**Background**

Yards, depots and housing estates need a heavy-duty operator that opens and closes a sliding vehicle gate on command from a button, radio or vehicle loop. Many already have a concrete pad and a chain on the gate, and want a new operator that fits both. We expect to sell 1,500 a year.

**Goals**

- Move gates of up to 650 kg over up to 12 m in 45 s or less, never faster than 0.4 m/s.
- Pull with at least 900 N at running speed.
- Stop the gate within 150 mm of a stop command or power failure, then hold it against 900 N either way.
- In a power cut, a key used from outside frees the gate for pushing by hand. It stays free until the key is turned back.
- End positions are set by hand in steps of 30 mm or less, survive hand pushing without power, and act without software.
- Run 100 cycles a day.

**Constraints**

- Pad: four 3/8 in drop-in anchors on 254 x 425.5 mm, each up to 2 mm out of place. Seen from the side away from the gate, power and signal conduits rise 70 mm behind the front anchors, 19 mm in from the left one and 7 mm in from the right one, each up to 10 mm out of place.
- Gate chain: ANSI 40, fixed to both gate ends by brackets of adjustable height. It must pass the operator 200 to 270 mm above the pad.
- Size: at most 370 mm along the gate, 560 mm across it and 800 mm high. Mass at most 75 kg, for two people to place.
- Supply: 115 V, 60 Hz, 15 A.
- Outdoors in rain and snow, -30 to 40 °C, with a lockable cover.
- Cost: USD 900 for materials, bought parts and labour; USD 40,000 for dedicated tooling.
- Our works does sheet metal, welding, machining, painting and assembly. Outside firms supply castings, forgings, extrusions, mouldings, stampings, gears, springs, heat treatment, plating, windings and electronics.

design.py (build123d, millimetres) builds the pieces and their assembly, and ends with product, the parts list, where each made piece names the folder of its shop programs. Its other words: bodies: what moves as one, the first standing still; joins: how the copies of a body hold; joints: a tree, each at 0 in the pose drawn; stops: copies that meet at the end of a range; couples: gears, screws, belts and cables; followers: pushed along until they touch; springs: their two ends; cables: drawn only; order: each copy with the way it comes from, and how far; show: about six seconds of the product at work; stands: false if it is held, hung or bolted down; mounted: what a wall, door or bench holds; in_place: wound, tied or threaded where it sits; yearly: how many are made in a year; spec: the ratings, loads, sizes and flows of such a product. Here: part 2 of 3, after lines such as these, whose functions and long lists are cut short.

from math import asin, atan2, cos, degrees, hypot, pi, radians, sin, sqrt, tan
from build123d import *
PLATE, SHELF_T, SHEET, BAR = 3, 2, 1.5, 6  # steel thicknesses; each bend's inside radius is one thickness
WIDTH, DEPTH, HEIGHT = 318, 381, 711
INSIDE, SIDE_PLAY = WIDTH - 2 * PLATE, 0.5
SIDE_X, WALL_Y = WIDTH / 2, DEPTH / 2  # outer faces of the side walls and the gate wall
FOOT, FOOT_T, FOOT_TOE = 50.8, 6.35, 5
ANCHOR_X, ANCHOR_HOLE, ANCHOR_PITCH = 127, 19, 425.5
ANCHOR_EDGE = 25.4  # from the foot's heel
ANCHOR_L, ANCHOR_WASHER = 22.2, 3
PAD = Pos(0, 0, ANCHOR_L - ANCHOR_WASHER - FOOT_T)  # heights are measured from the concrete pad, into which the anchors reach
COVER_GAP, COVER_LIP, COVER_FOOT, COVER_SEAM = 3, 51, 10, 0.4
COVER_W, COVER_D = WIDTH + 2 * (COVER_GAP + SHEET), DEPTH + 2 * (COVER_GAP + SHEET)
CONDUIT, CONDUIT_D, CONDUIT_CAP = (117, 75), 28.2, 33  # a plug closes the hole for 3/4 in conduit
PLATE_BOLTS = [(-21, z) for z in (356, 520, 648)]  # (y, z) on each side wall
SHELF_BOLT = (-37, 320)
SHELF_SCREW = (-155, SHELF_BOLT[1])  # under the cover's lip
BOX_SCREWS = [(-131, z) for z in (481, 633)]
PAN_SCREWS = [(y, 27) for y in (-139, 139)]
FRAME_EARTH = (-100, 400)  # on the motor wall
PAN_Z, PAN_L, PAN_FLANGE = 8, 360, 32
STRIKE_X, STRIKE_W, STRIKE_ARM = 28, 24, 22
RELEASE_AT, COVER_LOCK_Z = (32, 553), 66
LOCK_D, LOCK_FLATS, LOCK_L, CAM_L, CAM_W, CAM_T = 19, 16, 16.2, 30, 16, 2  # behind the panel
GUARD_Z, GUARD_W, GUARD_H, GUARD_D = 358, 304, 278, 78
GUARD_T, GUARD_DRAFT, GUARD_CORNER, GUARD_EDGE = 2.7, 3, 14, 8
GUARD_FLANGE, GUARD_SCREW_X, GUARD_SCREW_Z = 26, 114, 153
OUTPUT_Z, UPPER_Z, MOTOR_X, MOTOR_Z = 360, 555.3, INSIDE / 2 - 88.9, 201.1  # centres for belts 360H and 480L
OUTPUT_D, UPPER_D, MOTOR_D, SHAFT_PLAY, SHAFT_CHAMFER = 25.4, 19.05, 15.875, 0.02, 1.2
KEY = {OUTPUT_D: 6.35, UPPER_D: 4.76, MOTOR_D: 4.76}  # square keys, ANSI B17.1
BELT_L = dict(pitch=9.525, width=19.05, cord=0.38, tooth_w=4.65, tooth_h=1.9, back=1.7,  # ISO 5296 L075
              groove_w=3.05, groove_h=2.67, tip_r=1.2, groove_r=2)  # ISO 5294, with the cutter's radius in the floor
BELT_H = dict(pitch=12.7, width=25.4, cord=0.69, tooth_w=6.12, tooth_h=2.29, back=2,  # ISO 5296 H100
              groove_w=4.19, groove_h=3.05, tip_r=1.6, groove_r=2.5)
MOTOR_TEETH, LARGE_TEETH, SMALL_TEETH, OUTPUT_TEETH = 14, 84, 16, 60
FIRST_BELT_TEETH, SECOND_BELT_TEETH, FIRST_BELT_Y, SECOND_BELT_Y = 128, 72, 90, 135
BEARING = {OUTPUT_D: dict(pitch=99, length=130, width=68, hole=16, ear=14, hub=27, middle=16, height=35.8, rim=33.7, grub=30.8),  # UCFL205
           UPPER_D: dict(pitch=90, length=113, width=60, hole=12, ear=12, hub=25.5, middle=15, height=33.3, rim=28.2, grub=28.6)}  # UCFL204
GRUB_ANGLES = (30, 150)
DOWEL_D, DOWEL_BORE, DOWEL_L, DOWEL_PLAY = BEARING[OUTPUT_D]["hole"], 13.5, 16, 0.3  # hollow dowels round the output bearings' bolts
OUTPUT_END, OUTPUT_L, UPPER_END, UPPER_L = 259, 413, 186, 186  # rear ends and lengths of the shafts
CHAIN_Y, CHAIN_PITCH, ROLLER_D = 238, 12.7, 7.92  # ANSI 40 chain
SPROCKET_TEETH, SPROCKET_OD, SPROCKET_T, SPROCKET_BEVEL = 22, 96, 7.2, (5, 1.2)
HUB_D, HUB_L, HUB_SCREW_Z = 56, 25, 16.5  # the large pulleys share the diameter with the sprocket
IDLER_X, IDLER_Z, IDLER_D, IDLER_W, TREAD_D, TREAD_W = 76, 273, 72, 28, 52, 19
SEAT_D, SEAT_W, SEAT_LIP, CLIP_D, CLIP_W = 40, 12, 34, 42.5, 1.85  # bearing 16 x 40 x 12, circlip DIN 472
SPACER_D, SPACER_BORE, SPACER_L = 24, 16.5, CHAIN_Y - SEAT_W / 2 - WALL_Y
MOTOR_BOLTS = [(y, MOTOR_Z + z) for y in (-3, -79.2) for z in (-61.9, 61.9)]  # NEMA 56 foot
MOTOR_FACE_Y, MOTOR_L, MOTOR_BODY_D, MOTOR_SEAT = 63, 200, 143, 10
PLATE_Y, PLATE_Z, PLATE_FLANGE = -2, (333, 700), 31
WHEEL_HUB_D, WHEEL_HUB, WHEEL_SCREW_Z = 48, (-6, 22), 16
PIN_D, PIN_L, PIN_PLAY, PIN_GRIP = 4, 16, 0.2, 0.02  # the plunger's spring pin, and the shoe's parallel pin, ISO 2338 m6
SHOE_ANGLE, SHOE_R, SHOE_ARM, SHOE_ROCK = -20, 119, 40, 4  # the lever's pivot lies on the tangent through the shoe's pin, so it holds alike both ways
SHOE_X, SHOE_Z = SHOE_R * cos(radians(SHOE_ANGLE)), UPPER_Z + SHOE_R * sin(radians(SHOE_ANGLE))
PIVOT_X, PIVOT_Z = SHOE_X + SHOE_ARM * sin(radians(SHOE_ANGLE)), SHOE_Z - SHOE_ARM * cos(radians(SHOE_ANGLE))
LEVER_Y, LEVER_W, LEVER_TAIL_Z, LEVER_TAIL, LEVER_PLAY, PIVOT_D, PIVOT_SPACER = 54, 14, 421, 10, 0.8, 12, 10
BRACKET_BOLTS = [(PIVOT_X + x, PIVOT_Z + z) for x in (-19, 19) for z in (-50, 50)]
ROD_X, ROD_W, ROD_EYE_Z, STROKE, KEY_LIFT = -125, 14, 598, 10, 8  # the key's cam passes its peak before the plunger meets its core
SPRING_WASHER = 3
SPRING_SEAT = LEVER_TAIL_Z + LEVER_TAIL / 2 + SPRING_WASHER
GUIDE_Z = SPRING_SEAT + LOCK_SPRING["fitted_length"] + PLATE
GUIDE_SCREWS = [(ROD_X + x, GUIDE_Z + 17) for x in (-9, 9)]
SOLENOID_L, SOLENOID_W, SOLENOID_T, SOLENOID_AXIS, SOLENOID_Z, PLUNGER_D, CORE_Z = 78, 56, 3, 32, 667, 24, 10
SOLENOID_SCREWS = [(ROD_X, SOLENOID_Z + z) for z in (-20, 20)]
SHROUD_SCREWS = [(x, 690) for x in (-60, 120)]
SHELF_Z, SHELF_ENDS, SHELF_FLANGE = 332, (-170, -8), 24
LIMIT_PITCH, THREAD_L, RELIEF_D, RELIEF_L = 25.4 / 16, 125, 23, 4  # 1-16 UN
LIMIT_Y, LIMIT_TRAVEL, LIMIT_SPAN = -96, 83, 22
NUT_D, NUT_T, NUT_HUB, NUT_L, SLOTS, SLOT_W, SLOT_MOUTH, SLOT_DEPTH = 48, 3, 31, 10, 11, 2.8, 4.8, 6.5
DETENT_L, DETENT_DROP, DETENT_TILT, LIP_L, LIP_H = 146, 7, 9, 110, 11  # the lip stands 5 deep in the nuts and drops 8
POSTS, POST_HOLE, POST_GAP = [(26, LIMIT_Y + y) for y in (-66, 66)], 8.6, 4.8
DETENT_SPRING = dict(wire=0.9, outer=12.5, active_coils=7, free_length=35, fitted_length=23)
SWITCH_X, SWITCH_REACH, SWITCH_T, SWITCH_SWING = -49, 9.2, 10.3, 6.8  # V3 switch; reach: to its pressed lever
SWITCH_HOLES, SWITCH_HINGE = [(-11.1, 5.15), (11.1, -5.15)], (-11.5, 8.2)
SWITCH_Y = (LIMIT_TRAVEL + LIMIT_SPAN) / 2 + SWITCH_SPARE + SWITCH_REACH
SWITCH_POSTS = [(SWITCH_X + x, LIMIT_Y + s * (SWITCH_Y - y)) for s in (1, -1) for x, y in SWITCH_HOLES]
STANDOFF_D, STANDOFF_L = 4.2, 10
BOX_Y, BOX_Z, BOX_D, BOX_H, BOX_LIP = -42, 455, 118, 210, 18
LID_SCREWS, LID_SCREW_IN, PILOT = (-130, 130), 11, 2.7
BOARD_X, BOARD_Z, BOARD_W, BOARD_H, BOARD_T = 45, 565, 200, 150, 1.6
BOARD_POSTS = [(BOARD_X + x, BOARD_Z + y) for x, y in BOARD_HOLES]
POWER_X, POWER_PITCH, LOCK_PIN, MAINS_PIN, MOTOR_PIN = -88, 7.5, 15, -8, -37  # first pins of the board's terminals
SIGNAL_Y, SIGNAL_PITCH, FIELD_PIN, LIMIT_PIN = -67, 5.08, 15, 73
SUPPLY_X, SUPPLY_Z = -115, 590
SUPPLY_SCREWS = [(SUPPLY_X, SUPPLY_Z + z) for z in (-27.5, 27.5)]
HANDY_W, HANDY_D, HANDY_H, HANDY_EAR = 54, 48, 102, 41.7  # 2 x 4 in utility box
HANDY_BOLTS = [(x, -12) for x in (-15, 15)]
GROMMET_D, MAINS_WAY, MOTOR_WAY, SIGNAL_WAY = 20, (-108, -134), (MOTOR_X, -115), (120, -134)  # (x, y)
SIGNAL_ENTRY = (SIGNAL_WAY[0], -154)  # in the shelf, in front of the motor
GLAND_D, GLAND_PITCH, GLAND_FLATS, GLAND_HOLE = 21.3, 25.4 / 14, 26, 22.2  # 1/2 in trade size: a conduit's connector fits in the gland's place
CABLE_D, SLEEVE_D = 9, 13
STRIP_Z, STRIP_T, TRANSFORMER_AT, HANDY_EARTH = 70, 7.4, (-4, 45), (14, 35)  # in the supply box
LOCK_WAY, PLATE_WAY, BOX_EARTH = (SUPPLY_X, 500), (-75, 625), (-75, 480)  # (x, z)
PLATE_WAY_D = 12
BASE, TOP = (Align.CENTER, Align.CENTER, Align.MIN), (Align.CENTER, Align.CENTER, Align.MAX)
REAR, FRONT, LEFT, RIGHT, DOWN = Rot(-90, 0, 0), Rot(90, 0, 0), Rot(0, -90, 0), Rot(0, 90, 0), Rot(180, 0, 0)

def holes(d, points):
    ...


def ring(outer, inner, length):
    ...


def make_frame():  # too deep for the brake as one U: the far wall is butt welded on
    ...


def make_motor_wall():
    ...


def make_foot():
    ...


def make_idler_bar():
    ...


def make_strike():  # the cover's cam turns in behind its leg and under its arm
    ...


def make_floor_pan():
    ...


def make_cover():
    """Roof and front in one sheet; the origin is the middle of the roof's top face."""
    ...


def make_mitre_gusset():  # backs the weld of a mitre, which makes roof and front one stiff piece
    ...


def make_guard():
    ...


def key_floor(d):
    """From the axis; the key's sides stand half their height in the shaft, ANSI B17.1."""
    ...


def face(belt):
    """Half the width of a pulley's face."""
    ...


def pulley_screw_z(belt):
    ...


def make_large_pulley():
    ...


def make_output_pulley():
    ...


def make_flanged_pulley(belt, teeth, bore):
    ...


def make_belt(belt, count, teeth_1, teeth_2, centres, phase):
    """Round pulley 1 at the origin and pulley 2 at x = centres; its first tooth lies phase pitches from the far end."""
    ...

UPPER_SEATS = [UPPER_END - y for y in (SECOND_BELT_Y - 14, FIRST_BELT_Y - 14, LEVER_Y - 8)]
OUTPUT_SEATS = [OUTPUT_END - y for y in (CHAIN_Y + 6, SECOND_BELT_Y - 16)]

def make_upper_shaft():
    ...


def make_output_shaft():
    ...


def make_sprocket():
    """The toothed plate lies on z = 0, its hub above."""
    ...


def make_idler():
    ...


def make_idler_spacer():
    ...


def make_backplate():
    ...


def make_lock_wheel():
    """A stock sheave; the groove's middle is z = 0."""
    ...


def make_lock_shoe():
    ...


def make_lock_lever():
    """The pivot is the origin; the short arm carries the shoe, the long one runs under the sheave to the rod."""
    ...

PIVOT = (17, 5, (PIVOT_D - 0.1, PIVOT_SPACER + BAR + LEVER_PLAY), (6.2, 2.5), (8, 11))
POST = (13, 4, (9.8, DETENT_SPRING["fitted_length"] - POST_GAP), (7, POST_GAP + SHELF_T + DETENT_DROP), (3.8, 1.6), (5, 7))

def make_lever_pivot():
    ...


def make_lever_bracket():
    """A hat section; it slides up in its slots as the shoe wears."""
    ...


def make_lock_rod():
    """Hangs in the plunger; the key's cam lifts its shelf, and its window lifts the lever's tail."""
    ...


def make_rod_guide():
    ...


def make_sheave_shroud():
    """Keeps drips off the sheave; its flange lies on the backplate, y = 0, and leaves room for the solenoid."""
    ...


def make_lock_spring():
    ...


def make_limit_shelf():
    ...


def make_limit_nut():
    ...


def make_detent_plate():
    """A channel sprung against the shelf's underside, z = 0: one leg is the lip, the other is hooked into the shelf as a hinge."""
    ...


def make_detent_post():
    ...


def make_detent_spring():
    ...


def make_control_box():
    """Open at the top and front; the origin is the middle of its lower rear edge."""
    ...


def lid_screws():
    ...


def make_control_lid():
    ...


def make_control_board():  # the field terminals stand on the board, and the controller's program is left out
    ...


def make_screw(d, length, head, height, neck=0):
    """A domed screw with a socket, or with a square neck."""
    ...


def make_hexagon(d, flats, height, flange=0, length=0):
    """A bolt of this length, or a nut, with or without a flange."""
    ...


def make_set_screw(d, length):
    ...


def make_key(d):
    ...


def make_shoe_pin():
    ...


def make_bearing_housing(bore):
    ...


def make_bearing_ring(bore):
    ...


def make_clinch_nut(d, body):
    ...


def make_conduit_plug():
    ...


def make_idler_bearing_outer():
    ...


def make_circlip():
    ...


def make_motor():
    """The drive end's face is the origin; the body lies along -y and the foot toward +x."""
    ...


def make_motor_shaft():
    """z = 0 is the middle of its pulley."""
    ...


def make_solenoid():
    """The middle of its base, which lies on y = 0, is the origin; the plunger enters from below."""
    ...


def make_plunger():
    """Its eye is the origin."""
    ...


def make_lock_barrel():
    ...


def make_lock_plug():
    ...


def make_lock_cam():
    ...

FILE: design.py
def make_limit_switch():
    with BuildPart() as body:
        with BuildSketch():
            RectangleRounded(27.8, 15.9, 1)
            holes(3.1, SWITCH_HOLES)
        extrude(amount=SWITCH_T)
        with Locations((0, 0, SWITCH_T / 2)):
            with Locations((-9, -11.5)):
                Box(0.5, 9, 4.8)  # common
            with Locations((17.4, 4.5), (17.4, -1.5)):
                Box(9, 0.5, 4.8)  # normally closed, normally open
            with Locations(SWITCH_HINGE):
                Cylinder(0.8, SWITCH_T - 2, mode=Mode.SUBTRACT)
    return body.part


def make_switch_lever():
    with BuildPart() as lever, Locations(Pos(*SWITCH_HINGE, SWITCH_T / 2) * Rot(0, 0, SWITCH_SWING)):
        Cylinder(0.7, SWITCH_T - 2.2)
        with Locations((0, 0.75)):
            Box(50, 0.5, 4.4, align=(Align.MIN, Align.CENTER, Align.CENTER))
    return lever.part


def make_handy_box(supply):
    """It is bolted through its end on z = 0 and opens to -y; the supply box hangs upside down."""
    with BuildPart() as box:
        Box(HANDY_W, HANDY_D, HANDY_H, align=BASE)
        offset(amount=-SHEET, openings=box.faces().sort_by(Axis.Y)[0])
        for side in (-1, 1):
            with Locations((0, (SHEET - HANDY_D) / 2, HANDY_H / 2 + side * HANDY_EAR)):
                with Locations((0, 0, side * 2)):
                    Box(10, SHEET, 14)
                with Locations(FRONT):
                    Cylinder(PILOT / 2, SHEET, mode=Mode.SUBTRACT)
        with Locations((0, 0, HANDY_H)):
            Hole((GLAND_HOLE if supply else GROMMET_D) / 2, SHEET)
        Hole(13, SHEET)
        with Locations(*HANDY_BOLTS):
            Hole(2.75, SHEET)
        if supply:
            with Locations(Pos(-HANDY_W / 2, *TRANSFORMER_AT) * LEFT):
                Hole(GLAND_HOLE / 2, SHEET)
            for d, x, z in ((2.3, -5, STRIP_Z), (2.3, 5, STRIP_Z), (5.5, *HANDY_EARTH)):
                with Locations(Pos(x, HANDY_D / 2, z) * REAR):
                    Hole(d / 2, SHEET)
    return box.part


def make_face_plate(toggle):
    with BuildPart() as plate:
        with BuildSketch():
            RectangleRounded(HANDY_W, HANDY_H, 4)
            holes(4, [(0, -HANDY_EAR), (0, HANDY_EAR)])
            if toggle:
                holes(12.2, [(0, 0)])
        extrude(amount=SHEET)
    return plate.part


def make_main_switch():
    with BuildPart() as switch:
        Box(17.5, 29, 20, align=TOP)
        Cylinder(6, 12, align=BASE)
        with Locations((0, -9.5, -20), (0, 9.5, -20)):
            Box(6.3, 0.8, 8, align=TOP)
        with Locations((0, 0, 12)):
            Hole(4.35, 9)
    return switch.part


def make_main_switch_lever():
    with BuildPart() as lever, Locations(Pos(0, 0, 7.8) * Rot(-12, 0, 0)):
        Sphere(4.3)
        Cone(2, 2.5, 15, align=BASE)
    return lever.part


def make_transformer():
    with BuildPart() as transformer:
        Box(44, 50, 44, align=BASE)
        with Locations((0, 0, 22)):
            Box(50, 60, 22)
        with Locations((0, -10, 44), (0, 10, 44)):
            Cylinder(3.5, 3, align=BASE)  # 24 V screws for a radio receiver
        Cylinder(GLAND_D / 2, 8, align=TOP)
        with Locations(Pos(0, 0, -8) * DOWN):
            Hole(7, 8)
    return transformer.part


def make_terminal_strip():
    with BuildPart() as strip:
        Box(29, 19, STRIP_T, align=BASE)
        with GridLocations(10, 0, 3, 1):
            with GridLocations(0, 9.6, 1, 2):
                Cylinder(3.45, 15.5, align=BASE)
            with Locations(Pos(0, 0, 4) * FRONT):
                Hole(1.75)
        with GridLocations(10, 0, 2, 1):
            Hole(1.6)
    return strip.part


def make_lock_supply():
    with BuildPart() as supply:
        Box(51, 78, 28, align=BASE)
        with Locations((0, -39, 15)):
            Box(51, 28, 28, align=BASE, mode=Mode.SUBTRACT)
        with Locations((0, -32, 15)), GridLocations(7.62, 0, 5, 1):
            Cylinder(2.7, 2.5, align=BASE)
        with Locations(*[Pos(0, z - SUPPLY_Z) * DOWN for x, z in SUPPLY_SCREWS]):
            Hole(1.5, 3)
    return supply.part


def make_gland():
    with BuildPart() as gland:
        add(make_hexagon(GLAND_D, GLAND_FLATS, 6.5, length=8))
        Cylinder(12, 27, align=BASE)
        fillet(gland.edges().group_by(Axis.Z)[-1], 5)
        Hole(CABLE_D / 2)
    return gland.part


def make_grommet(panel, hole=GROMMET_D, bore=15, flange=25):
    with BuildPart() as grommet:
        with Locations((0, 0, -panel - 2), (0, 0, 0)):
            Cylinder(flange / 2, 2, align=BASE)
        fillet(grommet.edges().filter_by(GeomType.CIRCLE), 0.8)
        Cylinder(hole / 2, panel, align=TOP)
        Hole(bore / 2)
    return grommet.part


def on_sides(points, inset=0):
    """Places on both side walls, so far under their outer faces; z points outward."""
    return [Pos(s * (SIDE_X - inset), y, z) * turn for s, turn in ((-1, LEFT), (1, RIGHT)) for y, z in points]


def on_wall(points, y, turn):
    return [Pos(x, y, z) * turn for x, z in points]


def behind(places, grip):
    """The nuts of the screws at these places."""
    return [place * Pos(0, 0, -grip) * DOWN for place in places]


def set_screws(hub, z, bore, length):
    """One bears on the key, the other on the shaft."""
    tips = (0, key_floor(bore) + KEY[bore]), (90, (bore - SHAFT_PLAY) / 2)
    return [hub * Rot(0, 0, a) * Pos(tip + length, 0, z) * RIGHT for a, tip in tips]


def ring_screws(bearings, bore):
    top = Pos((bore - SHAFT_PLAY) / 2 + 6, 0, BEARING[bore]["grub"]) * RIGHT
    return [bearing * Rot(0, 0, a) * top for bearing in bearings for a in GRUB_ANGLES]


if __name__ == "__main__":
    inner_wall, plate_front, shelf_under = WALL_Y - PLATE, PLATE_Y - PLATE, SHELF_Z - SHELF_T
    feet = [Pos(0, WALL_Y + ANCHOR_EDGE - ANCHOR_PITCH + ANCHOR_EDGE) * Rot(0, 0, 180), Pos(0, WALL_Y)]
    anchors = [foot * Pos(x, ANCHOR_EDGE, FOOT_T) for foot in feet for x in (-ANCHOR_X, ANCHOR_X)]
    idlers = on_wall([(-IDLER_X, IDLER_Z), (IDLER_X, IDLER_Z)], CHAIN_Y, REAR)
    output_bearings, upper_bearings = [[Pos(0, inner_wall, z) * FRONT, Pos(0, PLATE_Y, z) * REAR] for z in (OUTPUT_Z, UPPER_Z)]
    output_bolts, upper_bolts = [[bearing * Pos(s * BEARING[d]["pitch"] / 2, 0, -PLATE) * DOWN for bearing in bearings for s in (-1, 1)]
                                 for bearings, d in ((output_bearings, OUTPUT_D), (upper_bearings, UPPER_D))]

    output_at, upper_at = Pos(0, OUTPUT_END, OUTPUT_Z) * FRONT, Pos(0, UPPER_END, UPPER_Z) * FRONT
    output_pulley_at, small_pulley_at = on_wall([(0, OUTPUT_Z), (0, UPPER_Z)], SECOND_BELT_Y, FRONT)
    large_pulley_at = Pos(0, FIRST_BELT_Y, UPPER_Z) * FRONT
    first_slope = degrees(atan2(MOTOR_Z - UPPER_Z, MOTOR_X))
    motor_pulley_at = Pos(MOTOR_X, FIRST_BELT_Y, MOTOR_Z) * FRONT * Rot(0, 0, first_slope + 180 / MOTOR_TEETH)
    sprocket_at = Pos(0, CHAIN_Y - SPROCKET_T / 2, OUTPUT_Z) * REAR
    wheel_at = Pos(0, LEVER_Y, UPPER_Z) * FRONT
    pivot_at = Pos(PIVOT_X, LEVER_Y + (BAR + LEVER_PLAY) / 2, PIVOT_Z) * REAR
    eye_at = Pos(ROD_X, PLATE_Y + SOLENOID_AXIS, ROD_EYE_Z)
    locks = [Location(Plane((-SIDE_X, *RELEASE_AT), x_dir=(0, -1, 0), z_dir=(-1, 0, 0))), Pos(0, -COVER_D / 2, COVER_LOCK_Z) * FRONT]
    limit_nuts = [Pos(0, LIMIT_Y + s * LIMIT_SPAN / 2, OUTPUT_Z) * turn * Rot(0, 0, -90 * s) for s, turn in ((1, FRONT), (-1, REAR))]
    switch_z = shelf_under + STANDOFF_L
    switches = [Pos(SWITCH_X, LIMIT_Y + SWITCH_Y, switch_z + SWITCH_T) * DOWN, Pos(SWITCH_X, LIMIT_Y - SWITCH_Y, switch_z)]
    post_z = SHELF_Z + DETENT_SPRING["fitted_length"]
    switch_box_at, supply_box_at = Pos(*MAINS_WAY, SHELF_Z), Pos(*MAINS_WAY, shelf_under) * Rot(0, 180, 0)
    switch_plate_at, blank_plate_at = [box * Pos(0, -HANDY_D / 2, HANDY_H / 2) * FRONT for box in (switch_box_at, supply_box_at)]
    strip_at = supply_box_at * Pos(0, HANDY_D / 2 - SHEET, STRIP_Z) * FRONT
    transformer_at = supply_box_at * Pos(-HANDY_W / 2, *TRANSFORMER_AT) * LEFT
    glands = [supply_box_at * Pos(0, 0, HANDY_H), Pos(*SIGNAL_ENTRY, SHELF_Z)]
    box_at, board_y = Pos(0, BOX_Y, BOX_Z), BOX_Y - STANDOFF_L
    earths = [supply_box_at * Pos(HANDY_EARTH[0], HANDY_D / 2, HANDY_EARTH[1]) * REAR, *on_wall([BOX_EARTH], BOX_Y, REAR)]
    gussets = on_sides([(COVER_LIP / 2 - COVER_D / 2, HEIGHT + SHEET - COVER_LIP / 2)], SHEET / 2 - COVER_GAP)

    # Screws and their nuts, as (places, grip)
    side = PLATE + SIDE_PLAY

    small = [(on_sides(PAN_SCREWS), side + SHEET),  # 1 to 4
             (on_wall(GUIDE_SCREWS, plate_front, FRONT), 2 * PLATE),  # 5, 6
             ([switch_box_at * Pos(x, y, SHEET) for x, y in HANDY_BOLTS], SHELF_T + 2 * SHEET),  # 7, 8
             (earths, SHEET),  # 9, 10
             (on_sides(BOX_SCREWS), side + SHEET),  # 11 to 14
             (on_sides([FRAME_EARTH])[1:], PLATE)]  # 15
    carriage = [(on_wall(BRACKET_BOLTS, plate_front, FRONT), 2 * PLATE),  # 1 to 4
                (on_sides(PLATE_BOLTS), side + PLATE),  # 5 to 10
                (on_sides([SHELF_BOLT]), side + SHELF_T)]  # 11, 12
    guard_screws = on_wall([(x * GUARD_SCREW_X, GUARD_Z + z * GUARD_SCREW_Z) for x in (-1, 1) for z in (-1, 1)], WALL_Y + GUARD_T, REAR)
    shroud_screws = on_wall(SHROUD_SCREWS, plate_front, FRONT)
    supply_screws = on_wall(SUPPLY_SCREWS, BOX_Y, REAR)
    motor_bolts = on_sides(MOTOR_BOLTS)[4:]
    tapping = ([plate * Pos(0, y, SHEET) for plate in (switch_plate_at, blank_plate_at) for y in (-HANDY_EAR, HANDY_EAR)] +
               [box_at * place for place in lid_screws()])
    grommets = ([switch_box_at * Pos(0, 0, HANDY_H)] + [Pos(*way, BOX_Z + SHEET) for way in (MAINS_WAY, MOTOR_WAY, SIGNAL_WAY)] +
                on_wall([LOCK_WAY], BOX_Y, REAR))

    foot, idler, spacer, limit_nut_piece = make_foot(), make_idler(), make_idler_spacer(), make_limit_nut()
    output_key, upper_key = make_key(OUTPUT_D), make_key(UPPER_D)
    hub_screw, set_screw = make_set_screw(8, 12), make_set_screw(6, 6)
    small_screw, small_nut = make_hexagon(5, 8, 5.4, 11.8, 12), make_hexagon(5, 8, 5, 11.8)
    carriage_bolt, carriage_nut = make_screw(6, 16, 16, 3.5, neck=4), make_hexagon(6, 10, 6, 14.2)
    motor_nut, standoff, grommet = make_hexagon(8, 13, 8, 17.9), ring(STANDOFF_D, 3, STANDOFF_L), make_grommet(SHEET)
    tapping_screw, board_screw = make_screw(3.5, 6.5, 6.6, 2.9), make_screw(3, 6, 5.6, 2.4)

    assembly = Compound(children=[
        make_frame(),  # Frame-1
        make_motor_wall(),  # Motor wall-1
        *[place * foot for place in feet],  # Foot
        Pos(0, inner_wall, IDLER_Z) * FRONT * make_idler_bar(),  # Idler bar-1
        Pos(STRIKE_X, feet[0].position.Y) * make_strike(),  # Strike-1
        Pos(0, 0, PAN_Z) * make_floor_pan(),  # Floor pan-1
        Pos(0, 0, HEIGHT + SHEET) * make_cover(),  # Cover-1
        *[place * Rot(0, 0, turn) * make_mitre_gusset() for place, turn in zip(gussets, (-45, 45))],  # Mitre gusset
        *[place * make_conduit_plug() for place in on_sides([CONDUIT])],  # Conduit plug
        Pos(0, WALL_Y, GUARD_Z) * FRONT * Rot(0, 180, 0) * make_guard(),  # Guard-1
        *[place * ring(32, 10.5, ANCHOR_WASHER) for place in anchors],  # Anchor washer
        *[place * Pos(0, 0, ANCHOR_WASHER) * make_hexagon(9.525, 14.3, 6, length=ANCHOR_L) for place in anchors],  # Anchor bolt
        *[place * idler for place in idlers],  # Idler
        *[place * Pos(0, 0, -SEAT_W / 2) * make_idler_bearing_outer() for place in idlers],  # Idler bearing outer ring
        *[place * Pos(0, 0, -SEAT_W / 2) * ring(SPACER_D, 16, SEAT_W) for place in idlers],  # Idler bearing inner ring
        *[place * Pos(0, 0, SEAT_W / 2) * make_circlip() for place in idlers],  # Circlip
        *[place * Pos(0, 0, WALL_Y - CHAIN_Y) * spacer for place in idlers],  # Idler spacer
        *[place * Pos(0, 0, SEAT_W / 2) * make_hexagon(16, 24, 10, length=80) for place in idlers],  # Idler bolt
        *[place * make_hexagon(16, 24, 16, 34.5) for place in behind(idlers, CHAIN_Y - inner_wall + BAR)],  # Idler nut
        *[place * make_bearing_housing(OUTPUT_D) for place in output_bearings],  # Output bearing
        *[place * make_bearing_ring(OUTPUT_D) for place in output_bearings],  # Output bearing ring
        *[place * make_bearing_housing(UPPER_D) for place in upper_bearings],  # Upper bearing
        *[place * make_bearing_ring(UPPER_D) for place in upper_bearings],  # Upper bearing ring
        *[place * Pos(0, 0, -DOWEL_L - 0.5) * ring(DOWEL_D, DOWEL_BORE, DOWEL_L) for place in output_bolts],  # Bearing dowel
        *[place * make_hexagon(12, 16, 11.5, 26.6, 30) for place in output_bolts],  # Bolt M12
        *[place * make_hexagon(12, 18, 12, 26) for place in behind(output_bolts, PLATE + BEARING[OUTPUT_D]["ear"])],  # Nut M12
        *[place * make_hexagon(10, 15, 9.2, 22.3, 30) for place in upper_bolts],  # Bolt M10
        *[place * make_hexagon(10, 15, 10, 21.8) for place in behind(upper_bolts, PLATE + BEARING[UPPER_D]["ear"])],  # Nut M10
        output_at * make_output_shaft(),  # Output shaft-1
        *[output_at * Pos(0, 0, z) * output_key for z in OUTPUT_SEATS],  # Output key
        sprocket_at * make_sprocket(),  # Sprocket-1
        output_pulley_at * make_output_pulley(),  # Output pulley-1
        wheel_at * make_lock_wheel(),  # Lock wheel-1
        upper_at * make_upper_shaft(),  # Upper shaft-1
        *[upper_at * Pos(0, 0, z) * upper_key for z in UPPER_SEATS],  # Upper key
        small_pulley_at * make_flanged_pulley(BELT_H, SMALL_TEETH, UPPER_D),  # Small pulley-1
        large_pulley_at * make_large_pulley(),  # Large pulley-1
        Pos(MOTOR_X, MOTOR_FACE_Y, MOTOR_Z) * make_motor(),  # Motor-1
        motor_pulley_at * make_motor_shaft(),  # Motor shaft-1
        motor_pulley_at * Pos(key_floor(MOTOR_D) - key_floor(UPPER_D), 0, MOTOR_SEAT) * upper_key,  # Upper key-4
        motor_pulley_at * make_flanged_pulley(BELT_L, MOTOR_TEETH, MOTOR_D),  # Motor pulley-1
        *[place * make_screw(8, 20, 20, 4.4, neck=5) for place in motor_bolts],  # Motor bolt
        *[place * motor_nut for place in behind(motor_bolts, 2 * PLATE)],  # Nut M8
        *[place * hub_screw for place in set_screws(sprocket_at, HUB_SCREW_Z, OUTPUT_D, 12)],  # Hub screw
        *[place * hub_screw for place in set_screws(output_pulley_at, pulley_screw_z(BELT_H), OUTPUT_D, 12)],  # Hub screw
        *[place * hub_screw for place in set_screws(wheel_at, WHEEL_SCREW_Z, UPPER_D, 12)],  # Hub screw
        *[place * hub_screw for place in set_screws(large_pulley_at, pulley_screw_z(BELT_L), UPPER_D, 12)],  # Hub screw
        *[place * set_screw for place in ring_screws(output_bearings, OUTPUT_D) + ring_screws(upper_bearings, UPPER_D)],  # Set screw
        *[place * set_screw for place in set_screws(small_pulley_at, face(BELT_H) + 7, UPPER_D, 6)],  # Set screw
        *[place * set_screw for place in set_screws(motor_pulley_at, face(BELT_L) + 7, MOTOR_D, 6)],  # Set screw
        large_pulley_at * Rot(0, 0, first_slope) * make_belt(
            BELT_L, FIRST_BELT_TEETH, LARGE_TEETH, MOTOR_TEETH, hypot(MOTOR_X, UPPER_Z - MOTOR_Z), 0.5),  # First belt-1
        output_pulley_at * Rot(0, 0, 90) * make_belt(
            BELT_H, SECOND_BELT_TEETH, OUTPUT_TEETH, SMALL_TEETH, UPPER_Z - OUTPUT_Z, 0),  # Second belt-1
        Pos(0, PLATE_Y) * make_backplate(),  # Backplate-1
        Pos(0, PLATE_Y) * make_sheave_shroud(),  # Sheave shroud-1
        Pos(PIVOT_X, PLATE_Y, PIVOT_Z) * make_lever_bracket(),  # Lever bracket-1
        Pos(PIVOT_X, LEVER_Y + BAR / 2, PIVOT_Z) * FRONT * make_lock_lever(),  # Lock lever-1
        pivot_at * make_lever_pivot(),  # Lever pivot-1
        behind([pivot_at], BAR + LEVER_PLAY)[0] * ring(18, PIVOT_D + 0.2, PIVOT_SPACER),  # Lever spacer-1
        behind([pivot_at], BAR + LEVER_PLAY + PIVOT_SPACER + PLATE)[0] * motor_nut,  # Nut M8-5
        wheel_at * Rot(0, 0, SHOE_ANGLE) * make_lock_shoe(),  # Lock shoe-1
        Pos(ROD_X, PLATE_Y, GUIDE_Z) * make_rod_guide(),  # Rod guide-1
        Pos(ROD_X, 0) * make_lock_rod(),  # Lock rod-1
        Pos(ROD_X, PLATE_Y, SOLENOID_Z) * make_solenoid(),  # Solenoid-1
        eye_at * make_plunger(),  # Plunger-1
        eye_at * RIGHT * Pos(0, 0, -PIN_L / 2) * ring(PIN_D, 2.4, PIN_L),  # Spring pin-1
        Pos(SHOE_X, LEVER_Y + PIN_L / 2, SHOE_Z) * FRONT * make_shoe_pin(),  # Shoe pin-1
        Pos(ROD_X, LEVER_Y, SPRING_SEAT - SPRING_WASHER) * ring(30, 17, SPRING_WASHER),  # Spring washer-1
        Pos(ROD_X, LEVER_Y, SPRING_SEAT) * make_lock_spring(),  # Lock spring-1
        *[place * make_lock_barrel() for place in locks],  # Lock barrel
        *[place * make_lock_plug() for place in locks],  # Lock plug
        *[place * Rot(0, 0, turn) * make_lock_cam() for place, turn in zip(locks, (0, -90))],  # Lock cam
        *[place * Pos(0, 0, -t) * DOWN * make_hexagon(LOCK_D, 22, 3) for place, t in zip(locks, (PLATE, SHEET))],  # Lock nut
        *[place * make_screw(4, 6, 8, 3.1) for place in on_wall(SOLENOID_SCREWS, plate_front, FRONT) + behind(locks, LOCK_L + CAM_T)],  # Screw M4
        *[place * limit_nut_piece for place in limit_nuts],  # Limit nut
        Pos(0, 0, SHELF_Z) * make_limit_shelf(),  # Limit shelf-1
        *[place * make_screw(4, 8, 7.6, 2.2) for place in on_sides([SHELF_SCREW])],  # Shelf screw
        *[place * make_clinch_nut(4, 7.9) for place in behind(on_sides([SHELF_SCREW]), side + SHELF_T)],  # Shelf nut
        Pos(0, LIMIT_Y, shelf_under) * make_detent_plate(),  # Detent plate-1
        *[Pos(x, y, post_z) * make_detent_post() for x, y in POSTS],  # Detent post
        *[Pos(x, y, SHELF_Z) * make_detent_spring() for x, y in POSTS],  # Detent spring
        *[place * make_limit_switch() for place in switches],  # Limit switch
        *[place * make_switch_lever() for place in switches],  # Switch lever
        *[Pos(x, y, shelf_under) * standoff for x, y in SWITCH_POSTS],  # Standoff
        *[Pos(x, y, switch_z + SWITCH_T) * make_screw(3, 16, 5.6, 2.4) for x, y in SWITCH_POSTS],  # Switch screw
        switch_box_at * make_handy_box(False),  # Switch box-1
        supply_box_at * make_handy_box(True),  # Supply box-1
        switch_plate_at * make_face_plate(True),  # Switch plate-1
        blank_plate_at * make_face_plate(False),  # Blank plate-1
        switch_plate_at * make_main_switch(),  # Main switch-1
        switch_plate_at * make_main_switch_lever(),  # Main switch lever-1
        switch_plate_at * Pos(0, 0, SHEET) * make_hexagon(12, 14, 2.5),  # Switch nut-1
        strip_at * make_terminal_strip(),  # Terminal strip-1
        *[strip_at * Pos(x, 0, STRIP_T) * make_screw(2.9, 13, 5.5, 2.4) for x in (-5, 5)],  # Strip screw

        transformer_at * make_transformer(),  # Transformer-1
        *[place * make_gland() for place in glands],  # Cable gland
        *[place * make_hexagon(GLAND_D, GLAND_FLATS, 3) for place in behind([transformer_at, glands[0]], SHEET) + behind(glands[1:], SHELF_T)],  # Locknut
        box_at * make_control_box(),  # Control box-1
        box_at * make_control_lid(),  # Control lid-1
        Pos(BOARD_X, board_y, BOARD_Z) * FRONT * make_control_board(),  # Control board-1
        *[place * standoff for place in on_wall(BOARD_POSTS, BOX_Y, FRONT)],  # Standoff
        *[place * board_screw for place in on_wall(BOARD_POSTS, board_y - BOARD_T, FRONT)],  # Board screw

        Pos(SUPPLY_X, BOX_Y - SHEET, SUPPLY_Z) * FRONT * make_lock_supply(),  # Lock supply-1
        *[place * ring(7, 3.2, 0.5) for place in supply_screws],  # Supply washer
        *[place * Pos(0, 0, 0.5) * make_screw(3, 4, 5.6, 2.4) for place in supply_screws],  # Supply screw
        *[place * small_screw for places, grip in small for place in places],  # Screw M5
        *[place * small_screw for place in guard_screws + shroud_screws],  # Screw M5
        *[place * make_clinch_nut(5, 8.7) for place in behind(guard_screws, GUARD_T + PLATE) + behind(shroud_screws, PLATE + SHEET)],  # Guard nut
        *[place * small_nut for places, grip in small for place in behind(places, grip)],  # Nut M5
        *[Pos(x, y, shelf_under - DETENT_DROP - SHELF_T) * DOWN * small_nut for x, y in POSTS],  # Nut M5
        *[place * carriage_bolt for places, grip in carriage for place in places],  # Carriage bolt
        *[place * carriage_nut for places, grip in carriage for place in behind(places, grip)],  # Nut M6
        *[place * tapping_screw for place in tapping],  # Tapping screw
        *[place * grommet for place in grommets],  # Grommet
        *[Pos(*way, SHELF_Z) * make_grommet(SHELF_T) for way in (MAINS_WAY, MOTOR_WAY)],  # Shelf grommet
        on_wall([PLATE_WAY], PLATE_Y, REAR)[0] * make_grommet(PLATE, PLATE_WAY_D, 8, 16),  # Plate grommet-1
    ])
    for copy in assembly.children:
        copy.move(PAD)


def n(piece, first=1, last=None):
    """Names of a run of copies."""
    return [f"{piece}-{k}" for k in range(first, (last or first) + 1)]


UP, BELOW, AHEAD, BACK, WEST, EAST = [0, 0, 1], [0, 0, -1], [0, -1, 0], [0, 1, 0], [-1, 0, 0], [1, 0, 0]


def on_pad(point):
    return list(PAD.position + tuple(point))


def put(copies, way=UP, travel=40):
    return {"put": [copies] if isinstance(copies, str) else copies, "from": way, "travel": travel}


def bolted(screw, nut, first, last, way):
    return [put(n(screw, first, last), way, 32), put(n(nut, first, last), [-v for v in way], 16)]


def both_sides(screw, nut, first, count):
    return (bolted(screw, nut, first, first + count - 1, WEST) + bolted(screw, nut, first + count, first + 2 * count - 1, EAST))


def radial(screw, first, *angles):
    """Set screws, each from its own side of the shaft."""
    return [put(n(screw, first + k), [cos(radians(a)), 0, sin(radians(a))], 16) for k, a in enumerate(angles)]


def made(name, material, finish, **more):
    return {name: {"folder": name.lower().replace(" ", "_"), "material": material, "finish": finish, **more}}


def unit(name, finish, material, grams, *threads, **more):
    """A bought part; each thread is (male, d, pitch, from, to), with z alone for a point on the part's axis."""
    point = lambda p: list(p) if isinstance(p, tuple) else [0, 0, p]
    listed = [{"male": male, "d": d, "pitch": pitch, "from": point(a), "to": point(b)} for male, d, pitch, a, b in threads]
    return {"bought": name, "finish": finish, "material": material, "grams": grams, "threads": listed, **more}


def steel(name, grams, *threads):
    return unit(name, "zinc steel", "zinc steel", grams, *threads)


def stud_thread(stud, pitch):
    (d, length), tip = stud[-1], -sum(size for _, size in stud[2:])
    return [{"male": True, "d": d, "pitch": pitch, "from": [0, 0, tip], "to": [0, 0, tip + length]}]


def radial_threads(d, pitch, z, inner, outer, angles=(0, 90)):
    return [(False, d, pitch, *[(r * cos(radians(a)), r * sin(radians(a)), z) for r in (inner, outer)]) for a in angles]


def grub_threads(bore):
    return radial_threads(6, 1, BEARING[bore]["grub"], bore / 2, BEARING[bore]["rim"] / 2, GRUB_ANGLES)


def hinge(name, at, axis=BACK, on="frame", **more):
    return {"name": name, "type": "hinge", "on": on, "moves": name, "at": on_pad(at), "axis": axis, **more}


def slide(name, at, axis, travel, **more):
    return {"name": name, "type": "slide", "on": "frame", "moves": name, "at": on_pad(at), "axis": axis, "range": travel, **more}


MILD, GALVANISED, FREE_CUTTING, PAINT = "mild steel S235", "galvanised steel DX51D", "free-cutting steel 11SMnPb30", "white paint"
MOTOR = "reversing capacitor motor 115 V 60 Hz 4.4 A 373 W 1600 rpm, NEMA 56 foot, with capacitor and thermal cut-out"
OUTPUT_BEARING, UPPER_BEARING = "two-bolt flange bearing unit UCFL205-16, 1 in bore", "two-bolt flange bearing unit UCFL204-12, 3/4 in bore"
IDLER_BEARING = "sealed ball bearing 16 x 40 x 12"
SOLENOID = "box frame pull solenoid 24 V 22 W, continuous duty, frame 78 x 56 x 64, conical plunger, stroke 10, 34 N at full stroke, 44 N at 6.5"
LOCK, SWITCH = "cam lock 19 x 16, cam 30, quarter turn", "limit switch with a long hinged lever, changeover, 250 V 10 A"
TOGGLE = "toggle switch M12, on-off, SPST, 15 A 125 V"
CHAIN_PULL, MOTOR_TORQUE, SHOE_LOAD = 1000, 2220, 220
RATIO = LARGE_TEETH / MOTOR_TEETH * OUTPUT_TEETH / SMALL_TEETH
MOTOR_RUN = LIMIT_TRAVEL / 2 / LIMIT_PITCH * 360 * RATIO  # from half open to either limit
MOTOR_KEY = degrees(atan2(MOTOR_Z - UPPER_Z, MOTOR_X)) + 180 / MOTOR_TEETH


def coil(copy, lower, upper, x, y, z, sizes):
    return {"copy": copy, "from": [lower, on_pad((x, y, z))], "to": [upper, on_pad((x, y, z + sizes["fitted_length"]))]}


def wire(colour, *points, d=2.4):
    """At each point it runs along the axis that lies nearest to its course."""
    through = []
    for before, point, after in zip(points[:1] + points, points, points[1:] + points[-1:]):
        course = [b - a for a, b in zip(before, after)]
        longest = max(map(abs, course))
        through.append(["frame", on_pad(point), [int(v / longest) for v in course]])
    return {"d": d, "finish": f"{colour} plastic", "through": through}


def wiring():
    (x, y), terminal_y, terminal_x = MAINS_WAY, BOX_Y - STANDOFF_L - 6, BOARD_X + POWER_X
    field_x = BOARD_X + FIELD_PIN + 3 * SIGNAL_PITCH
    upper_box, lower_box = SHELF_Z + HANDY_H, SHELF_Z - SHELF_T - HANDY_H
    strip_y, strip_z, switch_z = y + HANDY_D / 2 - SHEET - 4, SHELF_Z - SHELF_T - STRIP_Z, SHELF_Z + HANDY_H / 2

    def rise(way, dx, dy, *levels):
        return [(way[0] + dx, way[1] + dy, z) for z in levels]

    def to_board(first_pin, k):
        z = BOARD_Z + first_pin - k * POWER_PITCH
        return [(terminal_x - 22, terminal_y - 10 - 3 * k, z - 6), (terminal_x, terminal_y, z)]

    def lock_supply(k):
        return [(SUPPLY_X + 7.62 * k, BOX_Y - 18, SUPPLY_Z - z) for z in (32, 52)]

    earth, neutral, live = [(x + dx, strip_y, strip_z + 7) for dx in (-10, 0, 10)]
    switch_in, switch_out = [(x, y + 3, switch_z + dz) for dz in (-9.5, 9.5)]
    box_stud, control_stud = (x - HANDY_EARTH[0], strip_y - 2, SHELF_Z - SHELF_T - HANDY_EARTH[1]), (BOX_EARTH[0], BOX_Y - 7, BOX_EARTH[1])
    hub = (x + HANDY_W / 2 - 4, y + TRANSFORMER_AT[0], SHELF_Z - SHELF_T - TRANSFORMER_AT[1])
    motor_levels = (MOTOR_Z + MOTOR_BODY_D / 2 + 7, SHELF_Z, BOX_Z)
    wires = [wire(colour, (x + 2 * k, y, lower_box + 10), (x + 10 * k, strip_y, strip_z - 7))
             for k, colour in enumerate(("green", "white", "black"), -1)]
    wires += [
        wire("black", *rise(MAINS_WAY, 0, 0, 0, lower_box - 27, lower_box + 10), d=CABLE_D),
        wire("grey", *rise(SIGNAL_ENTRY, 0, 0, 0, SHELF_Z - 12, SHELF_Z + 30),
             *rise(SIGNAL_WAY, -2.5, 0, BOX_Z - 12, BOX_Z + 8), (field_x, terminal_y - 10, BOX_Z + 25),
             (field_x, terminal_y, BOARD_Z + SIGNAL_Y), d=CABLE_D),  # to buttons, loops and edges on site
        wire("grey", *rise(MAINS_WAY, 0, 0, upper_box - 8, BOX_Z + 8), d=SLEEVE_D),  # sleeves over the mains cores between the boxes
        wire("grey", *rise(MOTOR_WAY, 0, 0, *motor_levels[:2], BOX_Z + 8), d=SLEEVE_D),
        wire("green", (INSIDE / 2 - 5, *FRAME_EARTH), *rise(SIGNAL_WAY, 5.5, 0, BOX_Z - 20, BOX_Z + 8), (0, BOX_Y - 55, BOX_Z + 18), control_stud),
        wire("black", live, *rise(MAINS_WAY, 3, 0, SHELF_Z), switch_in),
        wire("black", switch_out, *rise(MAINS_WAY, 3, 0, upper_box, BOX_Z), *to_board(MAINS_PIN, 0)),
        wire("white", neutral, *rise(MAINS_WAY, 0, 3, SHELF_Z), (x + 12, strip_y, switch_z),
             *rise(MAINS_WAY, 0, 3, upper_box, BOX_Z), *to_board(MAINS_PIN, 1)),
        wire("green", earth, box_stud),
        wire("green", box_stud, *rise(MAINS_WAY, -3, 0, SHELF_Z), (x - 12, strip_y, switch_z),
             *rise(MAINS_WAY, -3, 0, upper_box, BOX_Z), (x + 10, y + 25, BOX_Z + 22), control_stud),
        wire("green", *rise(MOTOR_WAY, 0, 3, *motor_levels), (0, BOX_Y - 45, BOX_Z + 22), control_stud),
        wire("green", *lock_supply(0), control_stud),
        wire("white", hub, (x + 4, y, hub[2] - 3), neutral),
        wire("black", hub, (x + 8, y - 3, hub[2] + 12), *rise(MAINS_WAY, 0, -3, SHELF_Z), (x - 7, y + 8, switch_z - 9), switch_out)]
    wires += [wire(colour, *rise(MOTOR_WAY, 3 * k - 3, -1, *motor_levels), (0, BOX_Y - 70, BOX_Z + 35 + 4 * k), *to_board(MOTOR_PIN, k))
              for k, colour in enumerate(("white", "red", "blue"))]
    for k, colour in enumerate(("white", "black")):
        wires.append(wire(colour, *lock_supply(-1 - k), (SUPPLY_X + 20, BOX_Y - 40 - 3 * k, SUPPLY_Z - 45), *to_board(LOCK_PIN, k)))
    for k, colour in ((1, "blue"), (2, "red")):  # 24 V to the solenoid
        dx, tag = 4 * k - 6, (ROD_X + SOLENOID_W / 2 + 6, PLATE_Y + SOLENOID_AXIS + 6 * k - 9, SOLENOID_Z - 25)
        wires.append(wire(colour, *lock_supply(k), *[(LOCK_WAY[0] + dx, BOX_Y + dy, LOCK_WAY[1]) for dy in (-8, 6)],
                          *[(PLATE_WAY[0] + dx, PLATE_Y + dy, PLATE_WAY[1]) for dy in (-9, 5)], tag, d=1.8))
    for k, side, colour in ((1, 1, "yellow"), (2, -1, "red")):  # each limit switch cuts the 12 V of its direction's relay
        for pin, core, (tag_x, tag_y) in ((0, "grey", (-9, -15)), (k, colour, (21, 4.5))):
            tag, pin_x = (SWITCH_X + tag_x, LIMIT_Y + side * (SWITCH_Y - tag_y)), BOARD_X + LIMIT_PIN + pin * SIGNAL_PITCH
            wires.append(wire(core, *rise(tag, 0, 0, SHELF_Z + 13, SHELF_Z + 55), (40, LIMIT_Y + side * 20, BOX_Z - 35 - 2 * pin),
                              *rise(SIGNAL_WAY, 1 + 2 * pin, (6 - pin) * side, BOX_Z - 12, BOX_Z + 8),
                              (pin_x, terminal_y - 10, BOX_Z + 25), (pin_x, terminal_y, BOARD_Z + SIGNAL_Y), d=1.8))
    return wires


product = {
    "name": "Heavy duty slide gate operator",
    "yearly": 1500,
    "pieces": {
        **made("Frame", MILD, PAINT), **made("Motor wall", MILD, PAINT), **made("Foot", MILD, PAINT),
        **made("Idler bar", MILD, PAINT), **made("Strike", MILD, PAINT),
        **made("Cover", "steel DC01", PAINT), **made("Mitre gusset", "steel DC01", PAINT), **made("Guard", "ASA", "white plastic"),
        **made("Floor pan", GALVANISED, "zinc steel"), **made("Backplate", GALVANISED, "zinc steel"),
        **made("Limit shelf", GALVANISED, "zinc steel"), **made("Detent plate", GALVANISED, "zinc steel"),
        **made("Control box", GALVANISED, "zinc steel"), **made("Control lid", GALVANISED, "zinc steel"),
        **made("Lever bracket", GALVANISED, "zinc steel"), **made("Rod guide", GALVANISED, "zinc steel"),
        **made("Sheave shroud", GALVANISED, "zinc steel"),
        **made("Lock rod", GALVANISED, "zinc steel"), **made("Lock lever", MILD, "zinc steel"),
        **made("Lock shoe", "bakelite", "brown plastic"),  # a phenolic brake lining, friction 0.3 to 0.5 on iron
        **made("Upper shaft", "steel C45", "zinc steel"),
        **made("Output shaft", "steel C45", "zinc steel", threads=[
            {"male": True, "d": OUTPUT_D, "pitch": LIMIT_PITCH, "from": [0, 0, OUTPUT_L - THREAD_L], "to": [0, 0, OUTPUT_L]}]),
        **made("Large pulley", "cast iron", "blackened steel"), **made("Output pulley", "cast iron", "blackened steel"),
        **made("Sprocket", "steel C45", "zinc steel"),
        **made("Idler", FREE_CUTTING, "zinc steel"), **made("Idler spacer", FREE_CUTTING, "zinc steel"),
        **made("Lever pivot", FREE_CUTTING, "zinc steel", threads=stud_thread(PIVOT, 1.25)),
        **made("Detent post", FREE_CUTTING, "zinc steel", threads=stud_thread(POST, 0.8)),
        **made("Limit nut", "acetal (POM)", "white plastic", threads=[
            {"male": False, "d": OUTPUT_D, "pitch": LIMIT_PITCH, "from": [0, 0, 0], "to": [0, 0, NUT_L]}]),
        **made("Lock spring", "stainless steel 304", "stainless steel"), **made("Detent spring", "stainless steel 304", "stainless steel"),
        **made("Control board", "FR4", "green"),
        "Motor": unit(MOTOR, "dark grey paint", "steel", 9500), "Motor shaft": unit(MOTOR, "steel", "steel", 170),
        "Motor pulley": unit("flanged timing pulley 14L075, 5/8 in bore, keyway", "blackened steel", "steel", 260,
                             *radial_threads(6, 1, face(BELT_L) + 7, MOTOR_D / 2, MOTOR_D / 2 + 9)),
        "Small pulley": unit("flanged timing pulley 16H100, 3/4 in bore, keyway", "blackened steel", "steel", 700,
                             *radial_threads(6, 1, face(BELT_H) + 7, UPPER_D / 2, UPPER_D / 2 + 9)),
        "Lock wheel": unit("spoked V-belt sheave BK90, 8 3/4 in, one B groove, 3/4 in bore, keyway", "blackened steel", "cast iron", 2100,
                           *radial_threads(8, 1.25, WHEEL_SCREW_Z, UPPER_D / 2, WHEEL_HUB_D / 2)),
        "First belt": unit("timing belt 480L075", "black rubber", "rubber CR", 80, flexible=True),
        "Second belt": unit("timing belt 360H100", "black rubber", "rubber CR", 100, flexible=True),
        "Output bearing": unit(OUTPUT_BEARING, "green paint", "cast iron", 530),
        "Output bearing ring": unit(OUTPUT_BEARING, "steel", "bearing steel 100Cr6", 90, *grub_threads(OUTPUT_D)),
        "Upper bearing": unit(UPPER_BEARING, "green paint", "cast iron", 400),
        "Upper bearing ring": unit(UPPER_BEARING, "steel", "bearing steel 100Cr6", 75, *grub_threads(UPPER_D)),
        "Idler bearing outer ring": unit(IDLER_BEARING, "steel", "bearing steel 100Cr6", 45),
        "Idler bearing inner ring": unit(IDLER_BEARING, "steel", "bearing steel 100Cr6", 22),
        "Circlip": unit("bore circlip DIN 472 40 x 1.75, groove 42.5 x 1.85", "blackened steel", "spring steel", 5, flexible=True),
        "Output key": unit("parallel key 1/4 x 1/4 x 1 in, round ends", "steel", "steel C45", 7),
        "Upper key": unit("parallel key 3/16 x 3/16 x 1 in, round ends", "steel", "steel C45", 4),
        "Solenoid": unit(SOLENOID, "zinc steel", "steel", 1350,
                         *[(False, 4, 0.7, (0, 0, z - SOLENOID_Z), (0, SOLENOID_T, z - SOLENOID_Z)) for x, z in SOLENOID_SCREWS]),
        "Plunger": unit(SOLENOID, "steel", "nickel-plated steel", 250),
        "Spring pin": unit("slotted spring pin ISO 8752 4 x 16", "stainless steel", "stainless spring steel 301", 1),
        "Shoe pin": unit("parallel pin ISO 2338 4 m6 x 16, stainless A1", "stainless steel", "stainless steel 303", 2),
        "Bearing dowel": unit("slotted spring pin ISO 13337 16 x 16, light duty", "zinc steel", "spring steel", 7),
        "Lever spacer": steel("round steel spacer 12.2 x 18 x 10", 11),
        "Conduit plug": unit("snap-in hole plug for a 3/4 in knockout, flat head 33, UV-stable nylon", "white plastic", "pa66", 3),
        "Lock barrel": unit(LOCK, "chrome", "zinc", 30, (True, LOCK_D, 1, 0, -16)),
        "Lock plug": unit(LOCK, "chrome", "zinc", 7, (False, 4, 0.7, -LOCK_L - CAM_T, 8 - LOCK_L - CAM_T)),
        "Lock cam": steel("straight cam 30 mm for a cam lock", 8), "Lock nut": steel("panel nut M19 x 1", 3, (False, LOCK_D, 1, 0, 3)),
        "Limit switch": unit(SWITCH, "black plastic", "pbt", 6), "Switch lever": unit(SWITCH, "stainless steel", "stainless steel 304", 1),
        "Main switch": unit(TOGGLE, "black plastic", "thermoset plastic", 20, (True, 12, 1, 0, 12)),
        "Main switch lever": unit(TOGGLE, "chrome", "brass", 5), "Switch nut": steel("panel nut M12 x 1", 1, (False, 12, 1, 0, 2.5)),
        "Switch box": steel("steel utility box 2 x 4 in", 220), "Supply box": steel("steel utility box 2 x 4 in, with a side knockout", 220),
        "Switch plate": steel("utility box cover for a toggle switch", 60), "Blank plate": steel("blank utility box cover", 60),
        "Terminal strip": unit("terminal strip, 3 poles, 4 mm2, 450 V, 32 A", "white plastic", "pa6", 12),
        "Transformer": unit("class 2 transformer 115 V to 24 V 25 VA, hub mount", "black paint", "steel", 650, (True, GLAND_D, GLAND_PITCH, 0, -8)),
        "Cable gland": unit("cable gland 1/2 in NPT, cable 7 to 13 mm, nylon, IP68", "grey plastic", "pa6", 13, (True, GLAND_D, GLAND_PITCH, 0, -8)),
        "Locknut": steel("conduit locknut 1/2 in", 4, (False, GLAND_D, GLAND_PITCH, 0, 3)),
        "Lock supply": unit("caged power supply 115 V to 24 V DC, 25 W", "aluminium", "aluminium", 170,
                            *[(False, 3, 0.5, (0, z - SUPPLY_Z, 0), (0, z - SUPPLY_Z, 3)) for x, z in SUPPLY_SCREWS]),
        **{name: unit(f"rubber grommet for a {d} mm hole, {d} x {bore}, {t} mm panel", "black rubber", "rubber", 2, flexible=True)
           for name, d, bore, t in (("Grommet", GROMMET_D, 15, SHEET), ("Shelf grommet", GROMMET_D, 15, SHELF_T),
                                    ("Plate grommet", PLATE_WAY_D, 8, PLATE))},
        "Anchor bolt": steel("hexagon anchor bolt 3/8-16 x 7/8 in, for a drop-in anchor", 20, (True, 9.525, 25.4 / 16, 0, -ANCHOR_L)),
        "Anchor washer": steel("hardened thick washer 3/8 x 1 1/4 x 1/8 in", 17),

        "Screw M5": steel("hex flange bolt M5 x 12, class 8.8, DIN 6921", 4, (True, 5, 0.8, 0, -12)),
        "Bolt M10": steel("hex flange bolt M10 x 30, class 8.8, DIN 6921", 33, (True, 10, 1.5, -3, -30)),
        "Bolt M12": steel("hex flange bolt M12 x 30, class 8.8, DIN 6921", 50, (True, 12, 1.75, -3.5, -30)),
        "Carriage bolt": steel("carriage bolt M6 x 16, DIN 603", 6, (True, 6, 1, -4, -16)),
        "Motor bolt": steel("carriage bolt M8 x 20, DIN 603", 14, (True, 8, 1.25, -5, -20)),
        **{name: steel(f"serrated flange nut M{d}, class 8, DIN 6923", grams, (False, d, pitch, 0, d))
           for name, d, pitch, grams in (("Nut M5", 5, 0.8, 2), ("Nut M6", 6, 1, 4), ("Nut M8", 8, 1.25, 8),
                                         ("Nut M10", 10, 1.5, 13), ("Nut M12", 12, 1.75, 22), ("Idler nut", 16, 2, 48))},
        **{name: {"bought": size} for name, size in (
            ("Idler bolt", "ISO4017 M16x80"), ("Hub screw", "ISO4026 M8x12"), ("Set screw", "ISO4026 M6x6"), ("Spring washer", "ISO7089 M16"),
            ("Supply washer", "ISO7089 M3"), ("Screw M4", "ISO7045 M4x6"), ("Switch screw", "ISO7045 M3x16"), ("Board screw", "ISO7045 M3x6"),
            ("Supply screw", "ISO7045 M3x4"), ("Tapping screw", "TAPPING 3.5x6.5"), ("Strip screw", "TAPPING 2.9x13"),
            ("Shelf screw", "ISO7380 M4x8"), ("Shelf nut", "CLINCH M4"), ("Guard nut", "CLINCH M5"), ("Standoff", "STANDOFF M3x10"))},
    },

    "bodies": {
        "frame": ["Frame-1"],
        "motor": ["Motor shaft-1", "Motor pulley-1", "Upper key-4", *n("Set screw", 11, 12)],
        "upper": ["Upper shaft-1", "Large pulley-1", "Small pulley-1", "Lock wheel-1", *n("Upper key", 1, 3), *n("Upper bearing ring", 1, 2),
                  *n("Hub screw", 5, 8), *n("Set screw", 5, 10)],
        "output": ["Output shaft-1", "Output pulley-1", "Sprocket-1", *n("Output key", 1, 2),
                   *n("Output bearing ring", 1, 2), *n("Hub screw", 1, 4), *n("Set screw", 1, 4)],
        **{f"idler {k}": [f"Idler-{k}", f"Idler bearing outer ring-{k}", f"Circlip-{k}"] for k in (1, 2)},
        **{f"limit nut {k}": [f"Limit nut-{k}"] for k in (1, 2)},
        **{f"limit switch {k}": [f"Switch lever-{k}"] for k in (1, 2)},
        "detent": ["Detent plate-1", *n("Detent post", 1, 2), *n("Nut M5", 16, 17)],
        "lock rod": ["Lock rod-1", "Plunger-1", "Spring pin-1"],
        "lock lever": ["Lock lever-1", "Shoe pin-1", "Spring washer-1"],
        "lock shoe": ["Lock shoe-1"],
        "release key": ["Lock plug-1", "Lock cam-1", "Screw M4-3"],
        "cover": ["Cover-1", *n("Mitre gusset", 1, 2), "Lock barrel-2", "Lock nut-2"],
        "cover key": ["Lock plug-2", "Lock cam-2", "Screw M4-4"],
        "main switch": ["Main switch lever-1"],
    },
    "joins": [  # set screws and screws without a serrated nut go in with thread locker, which is not listed
        *[[copy, wall, "weld"] for copy in ("Foot-1", "Foot-2", "Idler bar-1") for wall in ("Frame-1", "Motor wall-1")],
        ["Motor wall-1", "Frame-1", "weld"], ["Strike-1", "Foot-1", "weld"],
        *[[copy, "Cover-1", "weld"] for copy in n("Mitre gusset", 1, 2)],  # TIG along each mitre, through to the gusset
        ["Conduit plug-1", "Frame-1", "snap"], ["Conduit plug-2", "Motor wall-1", "snap"],
        *[[copy, f"Output bearing-{1 + k // 2}", "press"] for k, copy in enumerate(n("Bearing dowel", 1, 4))],
        *[[f"Idler bearing outer ring-{k}", f"Idler-{k}", "press"] for k in (1, 2)],
        *[[copy, "Limit shelf-1", "press"] for copy in n("Standoff", 1, 4) + n("Shelf nut", 1, 2)],
        *[[copy, "Control box-1", "press"] for copy in n("Standoff", 5, 11)],
        *[[copy, "Frame-1", "press"] for copy in n("Guard nut", 1, 4)],
        *[[copy, "Sheave shroud-1", "press"] for copy in n("Guard nut", 5, 6)],
        ["Spring pin-1", "Plunger-1", "press"], ["Shoe pin-1", "Lock lever-1", "press"],
        ["Lock rod-1", "Spring pin-1", "linked"],  # the rod's eye hangs on the pin with play
    ],
